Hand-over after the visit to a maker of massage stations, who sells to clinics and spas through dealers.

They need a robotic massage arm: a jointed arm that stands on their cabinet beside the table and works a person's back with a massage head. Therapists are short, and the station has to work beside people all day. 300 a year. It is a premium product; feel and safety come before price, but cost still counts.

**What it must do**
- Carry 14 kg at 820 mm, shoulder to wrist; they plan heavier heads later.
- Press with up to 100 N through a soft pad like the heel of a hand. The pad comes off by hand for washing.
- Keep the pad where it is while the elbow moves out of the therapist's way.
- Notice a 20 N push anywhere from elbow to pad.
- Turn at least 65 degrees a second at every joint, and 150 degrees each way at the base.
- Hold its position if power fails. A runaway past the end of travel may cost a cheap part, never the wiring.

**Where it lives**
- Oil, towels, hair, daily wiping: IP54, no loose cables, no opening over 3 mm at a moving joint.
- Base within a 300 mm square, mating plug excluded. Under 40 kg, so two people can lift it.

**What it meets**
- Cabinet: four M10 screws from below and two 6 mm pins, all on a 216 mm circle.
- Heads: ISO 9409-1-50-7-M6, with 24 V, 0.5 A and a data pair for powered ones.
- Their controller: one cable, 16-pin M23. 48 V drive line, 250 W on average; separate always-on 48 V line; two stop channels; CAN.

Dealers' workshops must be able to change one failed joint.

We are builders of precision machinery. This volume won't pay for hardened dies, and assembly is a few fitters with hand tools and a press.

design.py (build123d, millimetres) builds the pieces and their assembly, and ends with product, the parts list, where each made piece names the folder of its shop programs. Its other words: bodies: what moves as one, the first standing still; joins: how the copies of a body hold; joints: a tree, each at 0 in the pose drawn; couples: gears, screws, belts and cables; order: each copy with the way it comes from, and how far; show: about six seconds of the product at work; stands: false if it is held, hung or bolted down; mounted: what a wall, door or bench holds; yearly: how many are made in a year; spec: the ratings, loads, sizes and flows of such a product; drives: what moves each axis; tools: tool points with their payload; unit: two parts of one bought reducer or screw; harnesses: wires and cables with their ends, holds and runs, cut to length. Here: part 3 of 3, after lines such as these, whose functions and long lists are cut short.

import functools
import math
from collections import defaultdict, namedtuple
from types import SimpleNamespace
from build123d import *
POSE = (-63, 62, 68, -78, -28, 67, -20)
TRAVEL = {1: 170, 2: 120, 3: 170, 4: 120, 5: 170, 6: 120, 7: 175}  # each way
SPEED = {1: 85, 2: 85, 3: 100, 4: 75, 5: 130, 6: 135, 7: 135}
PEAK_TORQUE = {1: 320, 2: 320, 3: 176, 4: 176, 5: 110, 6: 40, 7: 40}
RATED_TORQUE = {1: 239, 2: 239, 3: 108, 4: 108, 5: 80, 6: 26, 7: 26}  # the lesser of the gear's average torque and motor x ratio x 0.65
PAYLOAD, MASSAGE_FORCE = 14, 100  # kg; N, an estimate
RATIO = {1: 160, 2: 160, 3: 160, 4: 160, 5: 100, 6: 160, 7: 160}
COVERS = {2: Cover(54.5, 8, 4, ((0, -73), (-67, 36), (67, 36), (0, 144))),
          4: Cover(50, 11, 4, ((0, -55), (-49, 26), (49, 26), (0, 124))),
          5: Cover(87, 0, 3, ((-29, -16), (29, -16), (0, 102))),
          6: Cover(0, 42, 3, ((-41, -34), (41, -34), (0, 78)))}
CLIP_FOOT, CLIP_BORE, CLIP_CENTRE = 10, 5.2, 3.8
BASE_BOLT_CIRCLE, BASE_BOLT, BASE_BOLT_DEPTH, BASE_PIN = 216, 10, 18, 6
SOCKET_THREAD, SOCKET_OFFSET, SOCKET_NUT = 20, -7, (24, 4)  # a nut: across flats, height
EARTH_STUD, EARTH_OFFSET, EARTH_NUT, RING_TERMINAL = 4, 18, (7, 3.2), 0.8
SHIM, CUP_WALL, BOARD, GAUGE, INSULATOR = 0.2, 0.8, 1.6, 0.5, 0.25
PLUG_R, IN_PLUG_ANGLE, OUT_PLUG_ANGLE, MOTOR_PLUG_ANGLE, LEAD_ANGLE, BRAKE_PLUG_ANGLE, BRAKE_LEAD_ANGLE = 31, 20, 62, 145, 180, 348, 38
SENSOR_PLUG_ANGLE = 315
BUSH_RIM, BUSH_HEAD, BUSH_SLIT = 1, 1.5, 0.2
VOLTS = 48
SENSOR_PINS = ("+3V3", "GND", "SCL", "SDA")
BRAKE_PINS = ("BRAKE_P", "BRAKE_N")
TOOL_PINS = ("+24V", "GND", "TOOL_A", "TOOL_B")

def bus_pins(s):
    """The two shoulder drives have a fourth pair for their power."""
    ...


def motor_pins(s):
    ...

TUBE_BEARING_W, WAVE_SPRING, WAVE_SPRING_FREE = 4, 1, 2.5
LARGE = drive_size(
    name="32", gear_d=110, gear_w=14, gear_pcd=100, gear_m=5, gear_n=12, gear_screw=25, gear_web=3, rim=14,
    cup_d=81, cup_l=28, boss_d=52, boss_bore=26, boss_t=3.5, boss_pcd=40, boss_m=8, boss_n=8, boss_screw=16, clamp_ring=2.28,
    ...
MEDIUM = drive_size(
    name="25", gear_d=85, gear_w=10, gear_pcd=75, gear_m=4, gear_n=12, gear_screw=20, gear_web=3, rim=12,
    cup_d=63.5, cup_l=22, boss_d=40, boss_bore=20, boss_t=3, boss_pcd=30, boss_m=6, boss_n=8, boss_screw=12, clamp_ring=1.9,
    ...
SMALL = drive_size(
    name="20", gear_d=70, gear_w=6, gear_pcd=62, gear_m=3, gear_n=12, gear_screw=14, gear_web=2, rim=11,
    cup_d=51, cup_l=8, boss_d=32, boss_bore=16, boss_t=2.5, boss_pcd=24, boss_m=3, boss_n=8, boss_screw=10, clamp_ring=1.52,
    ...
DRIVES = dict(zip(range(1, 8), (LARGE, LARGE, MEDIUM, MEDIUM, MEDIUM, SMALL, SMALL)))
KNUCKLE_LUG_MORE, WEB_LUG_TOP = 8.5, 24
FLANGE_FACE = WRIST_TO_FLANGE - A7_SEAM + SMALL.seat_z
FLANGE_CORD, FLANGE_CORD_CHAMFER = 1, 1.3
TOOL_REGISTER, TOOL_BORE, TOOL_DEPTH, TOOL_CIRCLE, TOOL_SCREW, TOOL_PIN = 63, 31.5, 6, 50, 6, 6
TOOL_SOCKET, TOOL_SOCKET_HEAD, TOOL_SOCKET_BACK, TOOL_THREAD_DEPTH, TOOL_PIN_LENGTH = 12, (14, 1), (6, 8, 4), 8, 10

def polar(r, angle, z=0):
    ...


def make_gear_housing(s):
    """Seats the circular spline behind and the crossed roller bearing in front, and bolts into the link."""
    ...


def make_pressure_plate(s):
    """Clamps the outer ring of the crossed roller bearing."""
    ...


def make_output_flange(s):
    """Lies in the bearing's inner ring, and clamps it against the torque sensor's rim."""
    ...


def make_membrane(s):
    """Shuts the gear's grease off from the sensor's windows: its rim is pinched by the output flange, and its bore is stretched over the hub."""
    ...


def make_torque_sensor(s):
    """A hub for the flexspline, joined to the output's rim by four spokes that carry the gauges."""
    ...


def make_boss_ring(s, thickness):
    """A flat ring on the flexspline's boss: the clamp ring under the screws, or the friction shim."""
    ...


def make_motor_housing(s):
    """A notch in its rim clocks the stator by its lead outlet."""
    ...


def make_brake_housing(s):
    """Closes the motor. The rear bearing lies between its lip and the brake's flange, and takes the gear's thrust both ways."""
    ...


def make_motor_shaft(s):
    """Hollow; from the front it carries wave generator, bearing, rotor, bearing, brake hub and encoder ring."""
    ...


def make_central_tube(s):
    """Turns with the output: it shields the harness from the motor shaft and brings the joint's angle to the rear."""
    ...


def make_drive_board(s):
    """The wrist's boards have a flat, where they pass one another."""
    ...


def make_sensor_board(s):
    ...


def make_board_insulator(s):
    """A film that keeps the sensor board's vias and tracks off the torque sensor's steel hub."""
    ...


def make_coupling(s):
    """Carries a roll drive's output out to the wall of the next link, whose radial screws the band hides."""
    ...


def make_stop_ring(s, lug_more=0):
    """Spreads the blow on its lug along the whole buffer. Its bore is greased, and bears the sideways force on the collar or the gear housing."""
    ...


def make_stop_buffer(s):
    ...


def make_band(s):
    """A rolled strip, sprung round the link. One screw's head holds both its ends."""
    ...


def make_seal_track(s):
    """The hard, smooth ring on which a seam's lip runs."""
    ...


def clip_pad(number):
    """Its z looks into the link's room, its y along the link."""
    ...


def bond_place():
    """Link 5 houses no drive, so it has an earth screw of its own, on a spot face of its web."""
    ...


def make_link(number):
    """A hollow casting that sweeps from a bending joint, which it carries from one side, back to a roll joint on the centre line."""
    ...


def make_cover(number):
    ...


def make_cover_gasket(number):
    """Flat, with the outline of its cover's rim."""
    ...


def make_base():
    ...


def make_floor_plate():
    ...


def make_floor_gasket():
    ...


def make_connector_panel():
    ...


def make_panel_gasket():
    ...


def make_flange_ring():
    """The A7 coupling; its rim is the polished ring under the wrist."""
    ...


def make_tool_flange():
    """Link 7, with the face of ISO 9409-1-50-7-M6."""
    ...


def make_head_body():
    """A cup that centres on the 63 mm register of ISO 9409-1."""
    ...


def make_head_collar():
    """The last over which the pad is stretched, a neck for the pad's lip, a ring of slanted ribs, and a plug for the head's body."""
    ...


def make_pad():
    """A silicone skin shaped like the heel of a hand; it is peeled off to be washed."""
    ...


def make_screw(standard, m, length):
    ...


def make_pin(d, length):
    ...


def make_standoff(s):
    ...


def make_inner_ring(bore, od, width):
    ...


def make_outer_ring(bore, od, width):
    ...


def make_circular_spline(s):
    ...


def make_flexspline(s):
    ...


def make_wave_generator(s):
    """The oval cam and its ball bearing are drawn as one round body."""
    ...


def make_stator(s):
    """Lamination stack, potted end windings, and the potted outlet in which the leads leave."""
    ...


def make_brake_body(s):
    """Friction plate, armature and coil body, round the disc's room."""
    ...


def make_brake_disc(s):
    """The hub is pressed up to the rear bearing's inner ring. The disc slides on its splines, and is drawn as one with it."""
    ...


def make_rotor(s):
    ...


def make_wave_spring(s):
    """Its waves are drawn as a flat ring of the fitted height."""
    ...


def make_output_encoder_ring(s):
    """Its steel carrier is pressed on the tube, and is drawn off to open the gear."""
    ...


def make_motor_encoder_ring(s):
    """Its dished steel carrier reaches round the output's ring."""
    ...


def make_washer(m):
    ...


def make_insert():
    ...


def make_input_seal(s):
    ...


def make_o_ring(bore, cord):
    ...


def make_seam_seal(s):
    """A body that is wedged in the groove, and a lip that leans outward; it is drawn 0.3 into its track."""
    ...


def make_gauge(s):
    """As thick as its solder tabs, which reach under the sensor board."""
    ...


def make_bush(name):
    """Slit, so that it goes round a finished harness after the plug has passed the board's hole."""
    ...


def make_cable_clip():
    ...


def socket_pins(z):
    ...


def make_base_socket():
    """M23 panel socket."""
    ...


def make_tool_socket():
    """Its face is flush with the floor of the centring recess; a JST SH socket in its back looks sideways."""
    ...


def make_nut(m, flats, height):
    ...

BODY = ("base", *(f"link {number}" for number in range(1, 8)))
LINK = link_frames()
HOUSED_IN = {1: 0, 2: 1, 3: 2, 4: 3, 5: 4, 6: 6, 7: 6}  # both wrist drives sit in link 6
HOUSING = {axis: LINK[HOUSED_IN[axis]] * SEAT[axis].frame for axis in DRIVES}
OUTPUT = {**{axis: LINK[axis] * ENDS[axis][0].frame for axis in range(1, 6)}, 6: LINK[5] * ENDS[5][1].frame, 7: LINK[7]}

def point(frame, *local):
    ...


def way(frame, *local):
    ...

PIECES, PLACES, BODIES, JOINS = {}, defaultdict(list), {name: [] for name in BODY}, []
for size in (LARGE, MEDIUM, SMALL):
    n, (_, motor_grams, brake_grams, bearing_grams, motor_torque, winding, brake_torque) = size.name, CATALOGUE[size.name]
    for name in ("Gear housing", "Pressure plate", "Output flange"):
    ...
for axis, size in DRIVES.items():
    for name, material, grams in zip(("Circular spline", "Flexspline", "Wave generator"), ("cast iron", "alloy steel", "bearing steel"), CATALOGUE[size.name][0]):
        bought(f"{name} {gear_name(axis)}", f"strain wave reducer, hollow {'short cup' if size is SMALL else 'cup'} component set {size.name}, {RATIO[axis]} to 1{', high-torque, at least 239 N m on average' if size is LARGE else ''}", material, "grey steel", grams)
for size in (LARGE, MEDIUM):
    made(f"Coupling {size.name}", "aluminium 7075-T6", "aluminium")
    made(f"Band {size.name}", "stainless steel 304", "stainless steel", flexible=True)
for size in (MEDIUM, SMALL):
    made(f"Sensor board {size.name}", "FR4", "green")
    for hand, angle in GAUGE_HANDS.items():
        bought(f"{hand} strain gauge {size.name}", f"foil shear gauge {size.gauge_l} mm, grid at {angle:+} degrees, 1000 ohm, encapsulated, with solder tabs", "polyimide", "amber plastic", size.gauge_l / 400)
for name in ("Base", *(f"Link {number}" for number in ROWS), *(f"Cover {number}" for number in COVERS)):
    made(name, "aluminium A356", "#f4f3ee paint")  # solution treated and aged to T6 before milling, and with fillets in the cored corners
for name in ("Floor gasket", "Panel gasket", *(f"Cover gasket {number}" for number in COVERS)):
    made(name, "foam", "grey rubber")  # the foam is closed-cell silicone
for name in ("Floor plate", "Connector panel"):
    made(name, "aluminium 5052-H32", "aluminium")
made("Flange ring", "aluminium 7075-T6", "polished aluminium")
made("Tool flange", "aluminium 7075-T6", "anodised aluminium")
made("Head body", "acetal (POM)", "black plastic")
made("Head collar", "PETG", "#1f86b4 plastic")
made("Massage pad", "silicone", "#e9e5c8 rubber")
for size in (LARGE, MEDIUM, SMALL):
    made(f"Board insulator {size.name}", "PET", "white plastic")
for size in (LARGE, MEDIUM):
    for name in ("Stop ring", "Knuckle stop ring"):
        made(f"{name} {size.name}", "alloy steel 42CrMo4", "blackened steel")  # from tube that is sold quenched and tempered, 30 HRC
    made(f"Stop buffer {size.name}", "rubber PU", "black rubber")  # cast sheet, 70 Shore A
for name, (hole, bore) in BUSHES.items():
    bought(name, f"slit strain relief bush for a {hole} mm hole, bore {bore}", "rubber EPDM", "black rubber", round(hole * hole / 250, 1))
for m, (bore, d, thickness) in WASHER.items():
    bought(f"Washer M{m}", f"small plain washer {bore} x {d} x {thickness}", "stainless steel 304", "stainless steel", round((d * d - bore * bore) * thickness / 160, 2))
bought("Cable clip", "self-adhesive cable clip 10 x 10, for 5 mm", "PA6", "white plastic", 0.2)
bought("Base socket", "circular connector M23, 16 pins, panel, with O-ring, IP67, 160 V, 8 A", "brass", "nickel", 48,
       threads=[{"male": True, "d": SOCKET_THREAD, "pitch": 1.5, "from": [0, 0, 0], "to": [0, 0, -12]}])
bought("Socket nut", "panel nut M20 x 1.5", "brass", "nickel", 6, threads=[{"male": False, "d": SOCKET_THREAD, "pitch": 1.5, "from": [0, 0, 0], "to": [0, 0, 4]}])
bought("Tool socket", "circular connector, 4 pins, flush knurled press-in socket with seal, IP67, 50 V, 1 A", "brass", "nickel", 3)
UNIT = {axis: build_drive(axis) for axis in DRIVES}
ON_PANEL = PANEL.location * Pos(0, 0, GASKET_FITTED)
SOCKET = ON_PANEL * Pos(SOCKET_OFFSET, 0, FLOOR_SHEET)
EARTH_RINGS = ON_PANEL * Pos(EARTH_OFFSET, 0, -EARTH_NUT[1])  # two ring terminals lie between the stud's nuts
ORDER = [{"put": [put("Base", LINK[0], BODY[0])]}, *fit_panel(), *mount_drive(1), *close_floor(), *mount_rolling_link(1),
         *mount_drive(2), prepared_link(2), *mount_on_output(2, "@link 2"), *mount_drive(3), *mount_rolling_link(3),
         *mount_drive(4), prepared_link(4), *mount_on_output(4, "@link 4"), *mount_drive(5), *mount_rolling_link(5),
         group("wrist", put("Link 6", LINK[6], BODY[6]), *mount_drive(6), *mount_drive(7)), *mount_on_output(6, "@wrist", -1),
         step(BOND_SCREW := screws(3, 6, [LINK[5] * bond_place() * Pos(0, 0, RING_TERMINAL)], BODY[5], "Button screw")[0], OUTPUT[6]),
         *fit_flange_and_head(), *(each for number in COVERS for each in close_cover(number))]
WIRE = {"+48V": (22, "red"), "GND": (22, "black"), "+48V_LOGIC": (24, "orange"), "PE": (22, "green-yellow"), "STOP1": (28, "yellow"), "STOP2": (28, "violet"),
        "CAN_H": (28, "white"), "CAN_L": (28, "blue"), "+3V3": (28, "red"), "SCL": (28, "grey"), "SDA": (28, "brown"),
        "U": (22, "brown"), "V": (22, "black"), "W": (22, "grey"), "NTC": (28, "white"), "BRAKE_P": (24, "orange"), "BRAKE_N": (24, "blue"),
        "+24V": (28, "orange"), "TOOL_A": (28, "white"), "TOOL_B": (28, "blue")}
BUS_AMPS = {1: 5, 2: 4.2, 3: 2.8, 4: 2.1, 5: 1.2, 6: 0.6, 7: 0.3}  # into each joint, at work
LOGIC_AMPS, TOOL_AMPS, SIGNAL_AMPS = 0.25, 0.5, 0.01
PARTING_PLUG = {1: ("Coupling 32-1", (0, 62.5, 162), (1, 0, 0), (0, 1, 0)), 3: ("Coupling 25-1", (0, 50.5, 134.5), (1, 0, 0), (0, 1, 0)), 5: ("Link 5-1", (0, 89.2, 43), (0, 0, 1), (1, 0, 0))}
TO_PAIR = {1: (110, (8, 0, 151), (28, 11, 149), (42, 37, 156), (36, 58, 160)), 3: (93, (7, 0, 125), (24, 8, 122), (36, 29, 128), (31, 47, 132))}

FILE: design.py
TO_CLIP = {1: (190, (-32, 57, 158), (-42, 34, 149), (-28, 15, 135), (-5, 28, 123), (0, 65, 111)), 2: (80, (0, 60, 16), (0, 65, 45)),
           3: (165, (-28, 47, 130), (-36, 29, 121), (-24, 15, 111), (-4, 30, 101), (0, 68, 90)), 4: (70, (0, 54, 14), (0, 60, 38)), 5: (107, (0, 14, 144), (0, 56, 128))}
FROM_CLIP = {1: (180, (20, 85, 62), (38, 54, 58), (56, 44, 32), (56, 70, 18), (48, 86, 14), (39, 100, 12)), 2: (135, (6, 64, 92), (22, 26, 128)),
             3: (150, (16, 78, 54), (32, 47, 48), (47, 38, 26), (48, 58, 17), (43, 72, 14), (37, 86, 12)), 4: (105, (5, 60, 74), (22, 26, 96)), 5: (65, (0, 78, 82), (0, 88, 68))}
TO_BOND, BOND_WAY = (85, (-5, 77, 84), (-9, 88, 70), (-19, 91, 54)), (0, 0.5, 0.87)
TO_WRIST = (42, (0, 93, 8))
ACROSS_WRIST = (95, (-4, 22, -26), (24, 20, -4))
TO_TOOL = (62, (6, 4, 33), (5, 14, 34), (-8, 15, 34), (-16, 6, 34.5), (-13, 0, 35))
IN_BASE, EARTH_LEAD, BOND_LEAD, FROM_TOOL_PLUG = 110, 42, 110, 32
# By size of drive: from a plug to the rear bush, through the tube, to the sensor board, and the motor's and the brake's leads
Lengths = namedtuple("Lengths", "plug tube sensor motor brake")
IN_DRIVE = {"32": Lengths(50, 137, 27, 70, 39), "25": Lengths(50, 114, 27, 60, 32), "20": Lengths(47, 82, 21, 55, 30)}


def wire(net, start, end, amps=SIGNAL_AMPS, awg=None):
    return [net, start, end, f"AWG{awg or WIRE[net][0]} PTFE flex {WIRE[net][1]}", round(amps, 2)]

def bus_wires(start, axis, end=None):
    """Pin to pin, toward that axis's drive."""
    nets, logic = bus_pins(DRIVES[axis]), (8 - axis) * LOGIC_AMPS
    amps = {"+48V": BUS_AMPS[axis] / nets.count("+48V"), "GND": (BUS_AMPS[axis] + logic) / nets.count("GND"), "+48V_LOGIC": logic}
    return [wire(net, f"{start}.{pin}", (end or f"in{axis}") + f".{pin}", amps.get(net, SIGNAL_AMPS)) for pin, net in enumerate(nets, 1)]


def bus_inlet(axis, **more):
    return {f"in{axis}": {"board": UNIT[axis].board, "ref": "J1", **more}}


def over_board(axis, angle):
    """The run from a plug at that angle into the rear bush."""
    s = DRIVES[axis]
    return [IN_DRIVE[s.name].plug, point(HOUSING[axis], polar(PLUG_R / 2, angle, s.board_z - 19)), f"rear{axis}"]


def bus_harness(name, axis, ends, runs, wires):
    """Adds the way through a drive's tube, where the wires twist between two bushes, and the branch to its torque sensor."""
    s, unit, middle = DRIVES[axis], UNIT[axis], (BOARD + BUSH_HEAD - 0.8) / 2
    bow = point(OUTPUT[axis], polar(0.6 * s.sensor_plug_r, SENSOR_PLUG_ANGLE, s.sensor_board_z + 11.5))
    return {"name": name, "after": unit.rear_bush,
            "ends": {f"out{axis}": {"board": unit.board, "ref": "J2"}, "sensor": {"board": unit.sensor_board, "ref": "J1"}, **ends},
            "holds": {f"rear{axis}": {"by": unit.rear_bush, "at": point(HOUSING[axis], 0, 0, s.board_z - BOARD - BUSH_HEAD / 2), "along": way(HOUSING[axis])},
                      f"front{axis}": {"by": unit.front_bush, "at": point(OUTPUT[axis], 0, 0, s.sensor_board_z + middle), "along": way(OUTPUT[axis])}},
            "runs": [[f"out{axis}", *over_board(axis, OUT_PLUG_ANGLE), IN_DRIVE[s.name].tube, f"front{axis}"], [f"front{axis}", IN_DRIVE[s.name].sensor, bow, "sensor"], *runs],
            "wires": [*wires, *(wire(net, f"out{axis}.{len(bus_pins(s)) + pin}", f"sensor.{pin}", awg=28) for pin, net in enumerate(SENSOR_PINS, 1))]}


def led(number, run):
    length, *spots = run
    return [length, *(point(LINK[number], *spot) for spot in spots)]


def parting_plug(axis, side, **more):
    """The half of a pair that looks toward the joint (1), or away from it (-1)."""
    on, at, along, row = PARTING_PLUG[axis]
    return {"plug": {"on": on, "by": f"Micro-Fit 2x{len(bus_pins(DRIVES[axis + 1])) // 2}", "at": point(LINK[axis], *at),
                     "out": way(LINK[axis], Vector(along) * side), "row": way(LINK[axis], *row),
                     "after": on if axis in TO_PAIR else "@wrist", **more, **({"mates": f"A{axis} onward.plug"} if side < 0 else {})}}


def base_harness():
    """It is made up on the panel, on the bench, and plugged through the floor's mouth."""
    return {"name": "Base to A1", "after": "Earth nut-1",
            "ends": {"socket": {"on": "Base socket-1", "by": "solder", "at": point(SOCKET, 0, 0, -12), "out": way(SOCKET, 0, 0, -1),
                                "pins": {str(pin): point(SOCKET, place.position) for pin, place in enumerate(socket_pins(-12), 1)}},
                     **{name: {"on": "Earth nut-1", "by": f"ring M{EARTH_STUD}", "at": point(EARTH_RINGS, 0, 0, -k * RING_TERMINAL), "out": way(ON_PANEL, 0, 0.6 - 1.2 * k, -0.8),
                               "row": way(ON_PANEL, 0, 0, -1)} for k, name in enumerate(("bond", "earth"))},
                     **bus_inlet(1, after="@A1 drive")},
            "runs": [["socket", IN_BASE, "in1"], ["socket", EARTH_LEAD, "earth"], ["bond", BOND_LEAD, "in1"]],
            "wires": [wire("PE", "socket.1", "earth.1", awg=18), *(wire("PE", "bond.1", each[2]) if each[0] == "PE" else each for each in bus_wires("socket", 1))]}


def leads(axis):
    """Motor and brake come with their wires."""
    s, unit, frame = DRIVES[axis], UNIT[axis], HOUSING[axis]
    motor = {"on": unit.stator, "by": "lead", "at": point(frame, polar(s.lead_r, LEAD_ANGLE, s.brake_top)), "out": way(frame, 0, 0, -1)}
    brake = {"on": unit.brake, "by": "lead", "at": point(frame, polar(s.brake_d / 2, BRAKE_LEAD_ANGLE, s.brake_z + 4)), "out": way(frame, polar(1, BRAKE_LEAD_ANGLE - 45))}
    notch = point(frame, polar(s.lead_r + 1, LEAD_ANGLE, s.board_z - BOARD))
    bow = point(frame, polar(PLUG_R + 2, (LEAD_ANGLE + MOTOR_PLUG_ANGLE) / 2, s.board_z - 16.5))
    return [{"name": f"A{axis} motor leads", "after": unit.rear_bush, "ends": {"motor": motor, "plug": {"board": unit.board, "ref": "J3"}},
             "runs": [["motor", IN_DRIVE[s.name].motor, notch, bow, "plug"]],
             "wires": [wire(net, f"motor.{pin}", f"plug.{pin}", *((s.amps / s.phase_pins,) if net in "UVW" else (SIGNAL_AMPS, 28))) for pin, net in enumerate(motor_pins(s), 1)]},
            {"name": f"A{axis} brake leads", "after": unit.rear_bush, "ends": {"brake": brake, "plug": {"board": unit.board, "ref": "J4"}},
             "runs": [["brake", IN_DRIVE[s.name].brake, "plug"]],
             "wires": [wire(net, f"brake.{pin}", f"plug.{pin}", s.brake_amps) for pin, net in enumerate(BRAKE_PINS, 1)]}]


def arm_harnesses(axis):
    """From a drive through its joint and its link to the next drive; the fifth ends at its pair of plugs."""
    pad, inlet = LINK[axis] * clip_pad(axis), bus_inlet(axis + 1, **({"after": f"@A{axis + 1} drive"} if axis in COVERS else {}))
    start, ends = "plug" if axis in TO_PAIR else f"front{axis}", parting_plug(axis, 1) if axis == 5 else inlet
    clip = {"clip": {"by": f"Cable clip-{axis}", "at": point(pad, 0, 0, CLIP_CENTRE), "along": way(pad, 0, 1, 0), "after": f"@link {axis}"}}
    runs = [{"via": [start, *led(axis, TO_CLIP[axis]), "clip", *led(axis, FROM_CLIP[axis]), *ends], "cover": "braid"}]
    if axis in TO_PAIR:
        to_pair = {"via": [f"front{axis}", *led(axis, TO_PAIR[axis]), "plug"], "cover": "braid"}
        return [bus_harness(f"A{axis} onward", axis, parting_plug(axis, 1), [to_pair], bus_wires(f"out{axis}", axis + 1, "plug")),
                {"name": f"Link {axis}", "after": PARTING_PLUG[axis][0], "ends": parting_plug(axis, -1) | ends, "holds": clip, "runs": runs, "wires": bus_wires("plug", axis + 1)}]
    harness = bus_harness(f"A{axis} onward", axis, ends, runs, bus_wires(f"out{axis}", axis + 1, *ends))
    harness["holds"] |= clip
    if axis == 5:
        # One of the earth wires goes by way of the link's earth screw.
        bond = LINK[5] * bond_place()
        harness["ends"]["bond"] = {"on": "Link 5-1", "by": "ring M3", "at": point(bond, 0, 0, 0), "out": way(LINK[5], *BOND_WAY), "row": way(bond), "after": BOND_SCREW}
        harness["runs"].append(["clip", *led(5, TO_BOND), "bond"])
        harness["wires"][:1] = [wire("PE", "out5.1", "bond.1"), wire("PE", "bond.1", "plug.1")]
    return [harness]


HARNESSES = [
    base_harness(), *(harness for axis in TO_CLIP for harness in arm_harnesses(axis)),
    # The bus reaches the A6 drive through its output, whose narrow tube alone is threaded before the plug's housing goes on.
    bus_harness("Wrist", 6, {**parting_plug(5, -1, fitted_in_place=True), **bus_inlet(6), **bus_inlet(7, after="@A7 drive")},
                [["plug", *led(5, TO_WRIST), "front6"], ["in6", *over_board(6, IN_PLUG_ANGLE)], ["out6", *led(6, ACROSS_WRIST), "in7"]], bus_wires("plug", 6) + bus_wires("out6", 7)),
    bus_harness("A7 to tool", 7, {"supply": {"board": UNIT[7].board, "ref": "J5"},
                                  "tool": {"on": "Tool socket-1", "by": "JST SH 5", "at": point(LINK[7], -TOOL_SOCKET_BACK[0] / 2, 0, FLANGE_FACE - TOOL_DEPTH - 3 - TOOL_SOCKET_BACK[2] / 2),
                                           "out": way(LINK[7], -1, 0, 0), "row": way(LINK[7], 0, 1, 0)}},
                [["front7", *led(7, TO_TOOL), "tool"], ["supply", FROM_TOOL_PLUG, "rear7"]],
                [wire(net, f"supply.{pin}", f"tool.{pin}", SIGNAL_AMPS if "TOOL" in net else TOOL_AMPS, 28) for pin, net in enumerate(TOOL_PINS, 1)]),
    *(harness for axis in DRIVES for harness in leads(axis))]


def copies(piece, shape):
    return [place * shape for place in PLACES[piece]]


def axis_way(axis):
    """The sense in which an axis counts; the A6 drive, which rides on the link that it moves, looks against it."""
    return way(HOUSING[axis], 0, 0, -1 if axis == 6 else 1)


if __name__ == "__main__":
    assembly = Compound(children=[
        *copies("Base", make_base()),  # Base
        *copies("Floor plate", make_floor_plate()),  # Floor plate
        *copies("Floor gasket", make_floor_gasket()),  # Floor gasket
        *copies("Connector panel", make_connector_panel()),  # Connector panel
        *copies("Panel gasket", make_panel_gasket()),  # Panel gasket
        *copies("Base socket", make_base_socket()),  # Base socket
        *copies("Socket nut", make_nut(SOCKET_THREAD, *SOCKET_NUT)),  # Socket nut
        *copies("Earth nut", make_nut(EARTH_STUD, *EARTH_NUT)),  # Earth nut
        *copies("Link 1", make_link(1)),  # Link 1
        *copies("Link 2", make_link(2)),  # Link 2
        *copies("Link 3", make_link(3)),  # Link 3
        *copies("Link 4", make_link(4)),  # Link 4
        *copies("Link 5", make_link(5)),  # Link 5
        *copies("Link 6", make_link(6)),  # Link 6
        *copies("Cover 2", make_cover(2)),  # Cover 2
        *copies("Cover gasket 2", make_cover_gasket(2)),  # Cover gasket 2
        *copies("Cover 4", make_cover(4)),  # Cover 4
        *copies("Cover gasket 4", make_cover_gasket(4)),  # Cover gasket 4
        *copies("Cover 5", make_cover(5)),  # Cover 5
        *copies("Cover gasket 5", make_cover_gasket(5)),  # Cover gasket 5
        *copies("Cover 6", make_cover(6)),  # Cover 6
        *copies("Cover gasket 6", make_cover_gasket(6)),  # Cover gasket 6
        *copies("Flange ring", make_flange_ring()),  # Flange ring
        *copies("Flange seal", make_o_ring(SMALL.coupling_d, FLANGE_CORD)),  # Flange seal
        *copies("Tool flange", make_tool_flange()),  # Tool flange
        *copies("Tool socket", make_tool_socket()),  # Tool socket
        *copies("Head body", make_head_body()),  # Head body
        *copies("Head collar", make_head_collar()),  # Head collar
        *copies("Insert", make_insert()),  # Insert
        *copies("Massage pad", make_pad()),  # Massage pad
        *copies("Gear housing 32", make_gear_housing(LARGE)),  # Gear housing 32
        *copies("Pressure plate 32", make_pressure_plate(LARGE)),  # Pressure plate 32
        *copies("Output flange 32", make_output_flange(LARGE)),  # Output flange 32
        *copies("Torque sensor 32", make_torque_sensor(LARGE)),  # Torque sensor 32
        *copies("Motor housing 32", make_motor_housing(LARGE)),  # Motor housing 32
        *copies("Brake housing 32", make_brake_housing(LARGE)),  # Brake housing 32
        *copies("Motor shaft 32", make_motor_shaft(LARGE)),  # Motor shaft 32
        *copies("Central tube 32", make_central_tube(LARGE)),  # Central tube 32
        *copies("Drive board 32", make_drive_board(LARGE)),  # Drive board 32
        *copies("Stator 32", make_stator(LARGE)),  # Stator 32
        *copies("Rotor 32", make_rotor(LARGE)),  # Rotor 32
        *copies("Brake body 32", make_brake_body(LARGE)),  # Brake body 32
        *copies("Brake disc 32", make_brake_disc(LARGE)),  # Brake disc 32
        *copies("Wave spring 32", make_wave_spring(LARGE)),  # Wave spring 32
        *copies("Input seal 32", make_input_seal(LARGE)),  # Input seal 32
        *copies("Standoff 32", make_standoff(LARGE)),  # Standoff 32
        *copies("Seam seal 32", make_seam_seal(LARGE)),  # Seam seal 32
        *copies("Coupling 32", make_coupling(LARGE)),  # Coupling 32
        *copies("Band 32", make_band(LARGE)),  # Band 32
        *copies("Clamp ring 32", make_boss_ring(LARGE, LARGE.clamp_ring)),  # Clamp ring 32
        *copies("Membrane 32", make_membrane(LARGE)),  # Membrane 32
        *copies("Board insulator 32", make_board_insulator(LARGE)),  # Board insulator 32
        *copies("Seal track 32", make_seal_track(LARGE)),  # Seal track 32
        *copies("Friction shim 32", make_boss_ring(LARGE, SHIM)),  # Friction shim 32
        *copies("Motor encoder ring 32", make_motor_encoder_ring(LARGE)),  # Motor encoder ring 32
        *copies("Output encoder ring 32", make_output_encoder_ring(LARGE)),  # Output encoder ring 32
        *copies("Circular spline 32 i160", make_circular_spline(LARGE)),  # Circular spline 32 i160
        *copies("Flexspline 32 i160", make_flexspline(LARGE)),  # Flexspline 32 i160
        *copies("Wave generator 32 i160", make_wave_generator(LARGE)),  # Wave generator 32 i160
        *copies("Crossed roller bearing inner 32", make_inner_ring(LARGE.roller_bore, LARGE.roller_od, LARGE.roller_w)),  # Crossed roller bearing inner 32
        *copies("Crossed roller bearing outer 32", make_outer_ring(LARGE.roller_bore, LARGE.roller_od, LARGE.roller_w)),  # Crossed roller bearing outer 32
        *copies("Shaft bearing inner 32", make_inner_ring(LARGE.shaft_d, LARGE.bearing_od, LARGE.bearing_w)),  # Shaft bearing inner 32
        *copies("Shaft bearing outer 32", make_outer_ring(LARGE.shaft_d, LARGE.bearing_od, LARGE.bearing_w)),  # Shaft bearing outer 32
        *copies("Tube bearing inner 32", make_inner_ring(LARGE.tube_d, LARGE.tube_bearing_od, TUBE_BEARING_W)),  # Tube bearing inner 32
        *copies("Tube bearing outer 32", make_outer_ring(LARGE.tube_d, LARGE.tube_bearing_od, TUBE_BEARING_W)),  # Tube bearing outer 32
        *copies("Gear housing 25", make_gear_housing(MEDIUM)),  # Gear housing 25
        *copies("Pressure plate 25", make_pressure_plate(MEDIUM)),  # Pressure plate 25
        *copies("Output flange 25", make_output_flange(MEDIUM)),  # Output flange 25
        *copies("Torque sensor 25", make_torque_sensor(MEDIUM)),  # Torque sensor 25
        *copies("Motor housing 25", make_motor_housing(MEDIUM)),  # Motor housing 25
        *copies("Brake housing 25", make_brake_housing(MEDIUM)),  # Brake housing 25
        *copies("Motor shaft 25", make_motor_shaft(MEDIUM)),  # Motor shaft 25
        *copies("Central tube 25", make_central_tube(MEDIUM)),  # Central tube 25
        *copies("Drive board 25", make_drive_board(MEDIUM)),  # Drive board 25
        *copies("Stator 25", make_stator(MEDIUM)),  # Stator 25
        *copies("Rotor 25", make_rotor(MEDIUM)),  # Rotor 25
        *copies("Brake body 25", make_brake_body(MEDIUM)),  # Brake body 25
        *copies("Brake disc 25", make_brake_disc(MEDIUM)),  # Brake disc 25
        *copies("Wave spring 25", make_wave_spring(MEDIUM)),  # Wave spring 25
        *copies("Input seal 25", make_input_seal(MEDIUM)),  # Input seal 25
        *copies("Standoff 25", make_standoff(MEDIUM)),  # Standoff 25
        *copies("Seam seal 25", make_seam_seal(MEDIUM)),  # Seam seal 25
        *copies("Coupling 25", make_coupling(MEDIUM)),  # Coupling 25
        *copies("Band 25", make_band(MEDIUM)),  # Band 25
        *copies("Sensor board 25", make_sensor_board(MEDIUM)),  # Sensor board 25
        *copies("Right strain gauge 25", make_gauge(MEDIUM)),  # Right strain gauge 25
        *copies("Left strain gauge 25", make_gauge(MEDIUM)),  # Left strain gauge 25
        *copies("Clamp ring 25", make_boss_ring(MEDIUM, MEDIUM.clamp_ring)),  # Clamp ring 25
        *copies("Membrane 25", make_membrane(MEDIUM)),  # Membrane 25
        *copies("Board insulator 25", make_board_insulator(MEDIUM)),  # Board insulator 25
        *copies("Seal track 25", make_seal_track(MEDIUM)),  # Seal track 25
        *copies("Friction shim 25", make_boss_ring(MEDIUM, SHIM)),  # Friction shim 25
        *copies("Motor encoder ring 25", make_motor_encoder_ring(MEDIUM)),  # Motor encoder ring 25
        *copies("Output encoder ring 25", make_output_encoder_ring(MEDIUM)),  # Output encoder ring 25
        *copies("Circular spline 25 i160", make_circular_spline(MEDIUM)),  # Circular spline 25 i160
        *copies("Flexspline 25 i160", make_flexspline(MEDIUM)),  # Flexspline 25 i160
        *copies("Wave generator 25 i160", make_wave_generator(MEDIUM)),  # Wave generator 25 i160
        *copies("Circular spline 25 i100", make_circular_spline(MEDIUM)),  # Circular spline 25 i100
        *copies("Flexspline 25 i100", make_flexspline(MEDIUM)),  # Flexspline 25 i100
        *copies("Wave generator 25 i100", make_wave_generator(MEDIUM)),  # Wave generator 25 i100
        *copies("Crossed roller bearing inner 25", make_inner_ring(MEDIUM.roller_bore, MEDIUM.roller_od, MEDIUM.roller_w)),  # Crossed roller bearing inner 25
        *copies("Crossed roller bearing outer 25", make_outer_ring(MEDIUM.roller_bore, MEDIUM.roller_od, MEDIUM.roller_w)),  # Crossed roller bearing outer 25
        *copies("Shaft bearing inner 25", make_inner_ring(MEDIUM.shaft_d, MEDIUM.bearing_od, MEDIUM.bearing_w)),  # Shaft bearing inner 25
        *copies("Shaft bearing outer 25", make_outer_ring(MEDIUM.shaft_d, MEDIUM.bearing_od, MEDIUM.bearing_w)),  # Shaft bearing outer 25
        *copies("Tube bearing inner 25", make_inner_ring(MEDIUM.tube_d, MEDIUM.tube_bearing_od, TUBE_BEARING_W)),  # Tube bearing inner 25
        *copies("Tube bearing outer 25", make_outer_ring(MEDIUM.tube_d, MEDIUM.tube_bearing_od, TUBE_BEARING_W)),  # Tube bearing outer 25
        *copies("Gear housing 20", make_gear_housing(SMALL)),  # Gear housing 20
        *copies("Pressure plate 20", make_pressure_plate(SMALL)),  # Pressure plate 20
        *copies("Output flange 20", make_output_flange(SMALL)),  # Output flange 20
        *copies("Torque sensor 20", make_torque_sensor(SMALL)),  # Torque sensor 20
        *copies("Motor housing 20", make_motor_housing(SMALL)),  # Motor housing 20
        *copies("Brake housing 20", make_brake_housing(SMALL)),  # Brake housing 20
        *copies("Motor shaft 20", make_motor_shaft(SMALL)),  # Motor shaft 20
        *copies("Central tube 20", make_central_tube(SMALL)),  # Central tube 20
        *copies("Drive board 20", make_drive_board(SMALL)),  # Drive board 20
        *copies("Stator 20", make_stator(SMALL)),  # Stator 20
        *copies("Rotor 20", make_rotor(SMALL)),  # Rotor 20
        *copies("Brake body 20", make_brake_body(SMALL)),  # Brake body 20
        *copies("Brake disc 20", make_brake_disc(SMALL)),  # Brake disc 20
        *copies("Wave spring 20", make_wave_spring(SMALL)),  # Wave spring 20
        *copies("Input seal 20", make_input_seal(SMALL)),  # Input seal 20
        *copies("Standoff 20", make_standoff(SMALL)),  # Standoff 20
        *copies("Seam seal 20", make_seam_seal(SMALL)),  # Seam seal 20
        *copies("Sensor board 20", make_sensor_board(SMALL)),  # Sensor board 20
        *copies("Right strain gauge 20", make_gauge(SMALL)),  # Right strain gauge 20
        *copies("Left strain gauge 20", make_gauge(SMALL)),  # Left strain gauge 20
        *copies("Clamp ring 20", make_boss_ring(SMALL, SMALL.clamp_ring)),  # Clamp ring 20
        *copies("Membrane 20", make_membrane(SMALL)),  # Membrane 20
        *copies("Board insulator 20", make_board_insulator(SMALL)),  # Board insulator 20
        *copies("Seal track 20", make_seal_track(SMALL)),  # Seal track 20
        *copies("Friction shim 20", make_boss_ring(SMALL, SHIM)),  # Friction shim 20
        *copies("Motor encoder ring 20", make_motor_encoder_ring(SMALL)),  # Motor encoder ring 20
        *copies("Output encoder ring 20", make_output_encoder_ring(SMALL)),  # Output encoder ring 20
        *copies("Circular spline 20 i160", make_circular_spline(SMALL)),  # Circular spline 20 i160
        *copies("Flexspline 20 i160", make_flexspline(SMALL)),  # Flexspline 20 i160
        *copies("Wave generator 20 i160", make_wave_generator(SMALL)),  # Wave generator 20 i160
        *copies("Crossed roller bearing inner 20", make_inner_ring(SMALL.roller_bore, SMALL.roller_od, SMALL.roller_w)),  # Crossed roller bearing inner 20
        *copies("Crossed roller bearing outer 20", make_outer_ring(SMALL.roller_bore, SMALL.roller_od, SMALL.roller_w)),  # Crossed roller bearing outer 20
        *copies("Shaft bearing inner 20", make_inner_ring(SMALL.shaft_d, SMALL.bearing_od, SMALL.bearing_w)),  # Shaft bearing inner 20
        *copies("Shaft bearing outer 20", make_outer_ring(SMALL.shaft_d, SMALL.bearing_od, SMALL.bearing_w)),  # Shaft bearing outer 20
        *copies("Tube bearing inner 20", make_inner_ring(SMALL.tube_d, SMALL.tube_bearing_od, TUBE_BEARING_W)),  # Tube bearing inner 20
        *copies("Tube bearing outer 20", make_outer_ring(SMALL.tube_d, SMALL.tube_bearing_od, TUBE_BEARING_W)),  # Tube bearing outer 20
        *copies("Stop ring 32", make_stop_ring(LARGE)),  # Stop ring 32
        *copies("Stop ring 25", make_stop_ring(MEDIUM)),  # Stop ring 25
        *copies("Knuckle stop ring 32", make_stop_ring(LARGE, KNUCKLE_LUG_MORE)),  # Knuckle stop ring 32
        *copies("Knuckle stop ring 25", make_stop_ring(MEDIUM, KNUCKLE_LUG_MORE)),  # Knuckle stop ring 25
        *copies("Stop buffer 32", make_stop_buffer(LARGE)),  # Stop buffer 32
        *copies("Stop buffer 25", make_stop_buffer(MEDIUM)),  # Stop buffer 25
        *copies("Cable clip", make_cable_clip()),  # Cable clip
        *copies("Main line bush", make_bush("Main line bush")),  # Main line bush
        *copies("Harness bush", make_bush("Harness bush")),  # Harness bush
        *copies("Wrist bush", make_bush("Wrist bush")),  # Wrist bush
        *copies("Tool line bush", make_bush("Tool line bush")),  # Tool line bush
        *copies("Button screw M2.5x4", make_screw("ISO7380", 2.5, 4)),  # Button screw M2.5x4
        *copies("Button screw M2.5x6", make_screw("ISO7380", 2.5, 6)),  # Button screw M2.5x6
        *copies("Button screw M3x6", make_screw("ISO7380", 3, 6)),  # Button screw M3x6
        *copies("Button screw M3x8", make_screw("ISO7380", 3, 8)),  # Button screw M3x8
        *copies("Button screw M4x12", make_screw("ISO7380", 4, 12)),  # Button screw M4x12
        *copies("Dowel 3x8", make_pin(3, 8)),  # Dowel 3x8
        *copies("Dowel 6x10", make_pin(6, 10)),  # Dowel 6x10
        *copies("Screw M2x6", make_screw("ISO4762", 2, 6)),  # Screw M2x6
        *copies("Screw M2x10", make_screw("ISO4762", 2, 10)),  # Screw M2x10
        *copies("Screw M2.5x8", make_screw("ISO4762", 2.5, 8)),  # Screw M2.5x8
        *copies("Screw M3x8", make_screw("ISO4762", 3, 8)),  # Screw M3x8
        *copies("Screw M3x10", make_screw("ISO4762", 3, 10)),  # Screw M3x10
        *copies("Screw M3x12", make_screw("ISO4762", 3, 12)),  # Screw M3x12
        *copies("Screw M3x14", make_screw("ISO4762", 3, 14)),  # Screw M3x14
        *copies("Screw M3x20", make_screw("ISO4762", 3, 20)),  # Screw M3x20
        *copies("Screw M3x25", make_screw("ISO4762", 3, 25)),  # Screw M3x25
        *copies("Screw M4x8", make_screw("ISO4762", 4, 8)),  # Screw M4x8
        *copies("Screw M4x20", make_screw("ISO4762", 4, 20)),  # Screw M4x20
        *copies("Screw M4x25", make_screw("ISO4762", 4, 25)),  # Screw M4x25
        *copies("Screw M4x35", make_screw("ISO4762", 4, 35)),  # Screw M4x35
        *copies("Screw M5x25", make_screw("ISO4762", 5, 25)),  # Screw M5x25
        *copies("Screw M5x40", make_screw("ISO4762", 5, 40)),  # Screw M5x40
        *copies("Screw M6x12", make_screw("ISO4762", 6, 12)),  # Screw M6x12
        *copies("Screw M6x16", make_screw("ISO4762", 6, 16)),  # Screw M6x16
        *copies("Screw M8x16", make_screw("ISO4762", 8, 16)),  # Screw M8x16
        *copies("Sunk screw M3x8", make_screw("ISO10642", 3, 8)),  # Sunk screw M3x8
        *copies("Sunk screw M4x8", make_screw("ISO10642", 4, 8)),  # Sunk screw M4x8
        *copies("Sunk screw M5x16", make_screw("ISO10642", 5, 16)),  # Sunk screw M5x16
        *copies("Washer M3", make_washer(3)),  # Washer M3
        *copies("Washer M4", make_washer(4)),  # Washer M4
        *copies("Washer M6", make_washer(6)),  # Washer M6
    ])

product = {
    "name": "Seven-axis torque-sensing medical arm with massage head",
    "yearly": 300,
    "pieces": PIECES,
    "bodies": BODIES,
    "joins": JOINS,
    "joints": [*({"name": f"A{axis}", "type": "hinge", "on": BODY[axis - 1], "moves": BODY[axis], "at": list(HOUSING[axis].position), "axis": axis_way(axis),
                  "range": [-TRAVEL[axis] - POSE[axis - 1], TRAVEL[axis] - POSE[axis - 1]]} for axis in DRIVES),
               *({"name": f"A{axis} motor", "type": "hinge", "on": BODY[HOUSED_IN[axis]], "moves": f"A{axis} rotor", "at": list(HOUSING[axis].position),
                  "axis": way(HOUSING[axis])} for axis in DRIVES)],
    "couples": [{"follows": f"A{axis} motor", "drive": f"A{axis}", "ratio": -RATIO[axis], "between": [UNIT[axis].generator, UNIT[axis].flexspline], "unit": True} for axis in DRIVES],
    "drives": [{"joint": f"A{axis}", "by": [UNIT[axis].stator, UNIT[axis].rotor], "rated": RATED_TORQUE[axis], "peak": PEAK_TORQUE[axis], "speed": SPEED[axis], "brake": True} for axis in DRIVES],
    "tools": [{"on": "Tool flange-1", "at": point(LINK[7], 0, 0, FLANGE_FACE), "payload_kg": PAYLOAD}],
    # The controller, in a case of its own, feeds the base socket from one 48 V supply, and holds the braking resistor and the stop button.
    #   +48V        drive bus, through the controller's slow 8 A fuse and its contactor, which opens 0.3 s after a stop: 5 A at work, 20 A for a second;
    #               four wires and four returns as far as A2 (pins for 12 A without end), then three and three (9 A)
    #   +48V_LOGIC  always on, fused at 2.5 A: 0.25 A a joint for its brake and its converter U4, and 0.3 A for the tool's converter
    #   STOP1, 2    the stop button's two contacts, 48 V, 10 mA, fused at 0.1 A. Either one, opened, closes every brake at once (30 ms);
    #               the motors slow down and hold the arm meanwhile, until the same line turns off every gate driver U2, 0.1 to 0.25 s later
    # CAN_H, L    joint bus, ended in the controller and on the wrist boards
    #   PE          three wires and pins side by side; bonds the base at a stud of its own, each drive's housing through a standoff, and link 5 at a screw
    # On each drive board:
    #   motor       bridge Q1 to Q6 (100 V) with a shunt in each leg, motor leads on J3, whose pins bear 12, 12 and 6 A a phase without end in sizes 32, 25 and 20;
    #               rated torque takes 11, 6.9 and 2 A, a second of peak torque 14.7, 9.5 and 3.1 A, and full speed 41 V at most
    #   brake       high switch Q7 (channel 1) and low switch Q9 (channel 2), quenched by D2 and D3, brake leads on J4
    #   encoders    nonius readers U6 (motor) and U7 (output) under the board, both absolute over a turn, without a cable
    #   sensors     the winding's thermistor in the motor leads; the torque sensor's board by four wires of the bus harness from J2
    #   tool        on the wrist boards: fuse F1, 24 V at 0.5 A from U8, and RS-485 from U9, on J5; only A7's is used
    "harnesses": HARNESSES,
    "order": ORDER,
    "show": [{"move": {"A1": 16, "A2": -24, "A3": -20, "A4": 4, "A5": 18, "A6": 14, "A7": -45}, "seconds": 1.2},
             {"move": {"A1": 68, "A2": -25, "A3": -50, "A4": -14, "A5": 22, "A6": -14, "A7": -85}, "seconds": 1.6},
             {"move": {"A1": 28, "A2": -22, "A3": -24, "A4": -16, "A5": 15, "A6": -18, "A7": 95}, "seconds": 1.8},
             {"move": {"A1": 0, "A2": 0, "A3": 0, "A4": 0, "A5": 0, "A6": 0, "A7": 0}, "seconds": 1.5}],
    "stands": False,
    "mounted": ["Base-1"],
    "spec": {"grams": 32400,
             "volts": VOLTS, "watts": 250, "ip": 54, "mates": [["Tool flange-1", f"PCD {TOOL_CIRCLE}"], ["Base-1", f"PCD {BASE_BOLT_CIRCLE}"]],
             "loads": [{"on": "Tool flange-1", "newtons": round(9.81 * PAYLOAD), "way": [0, 0, -1]}, {"on": "Head collar-1", "newtons": MASSAGE_FORCE, "way": way(LINK[7], 0, 0, -1)}]},
}
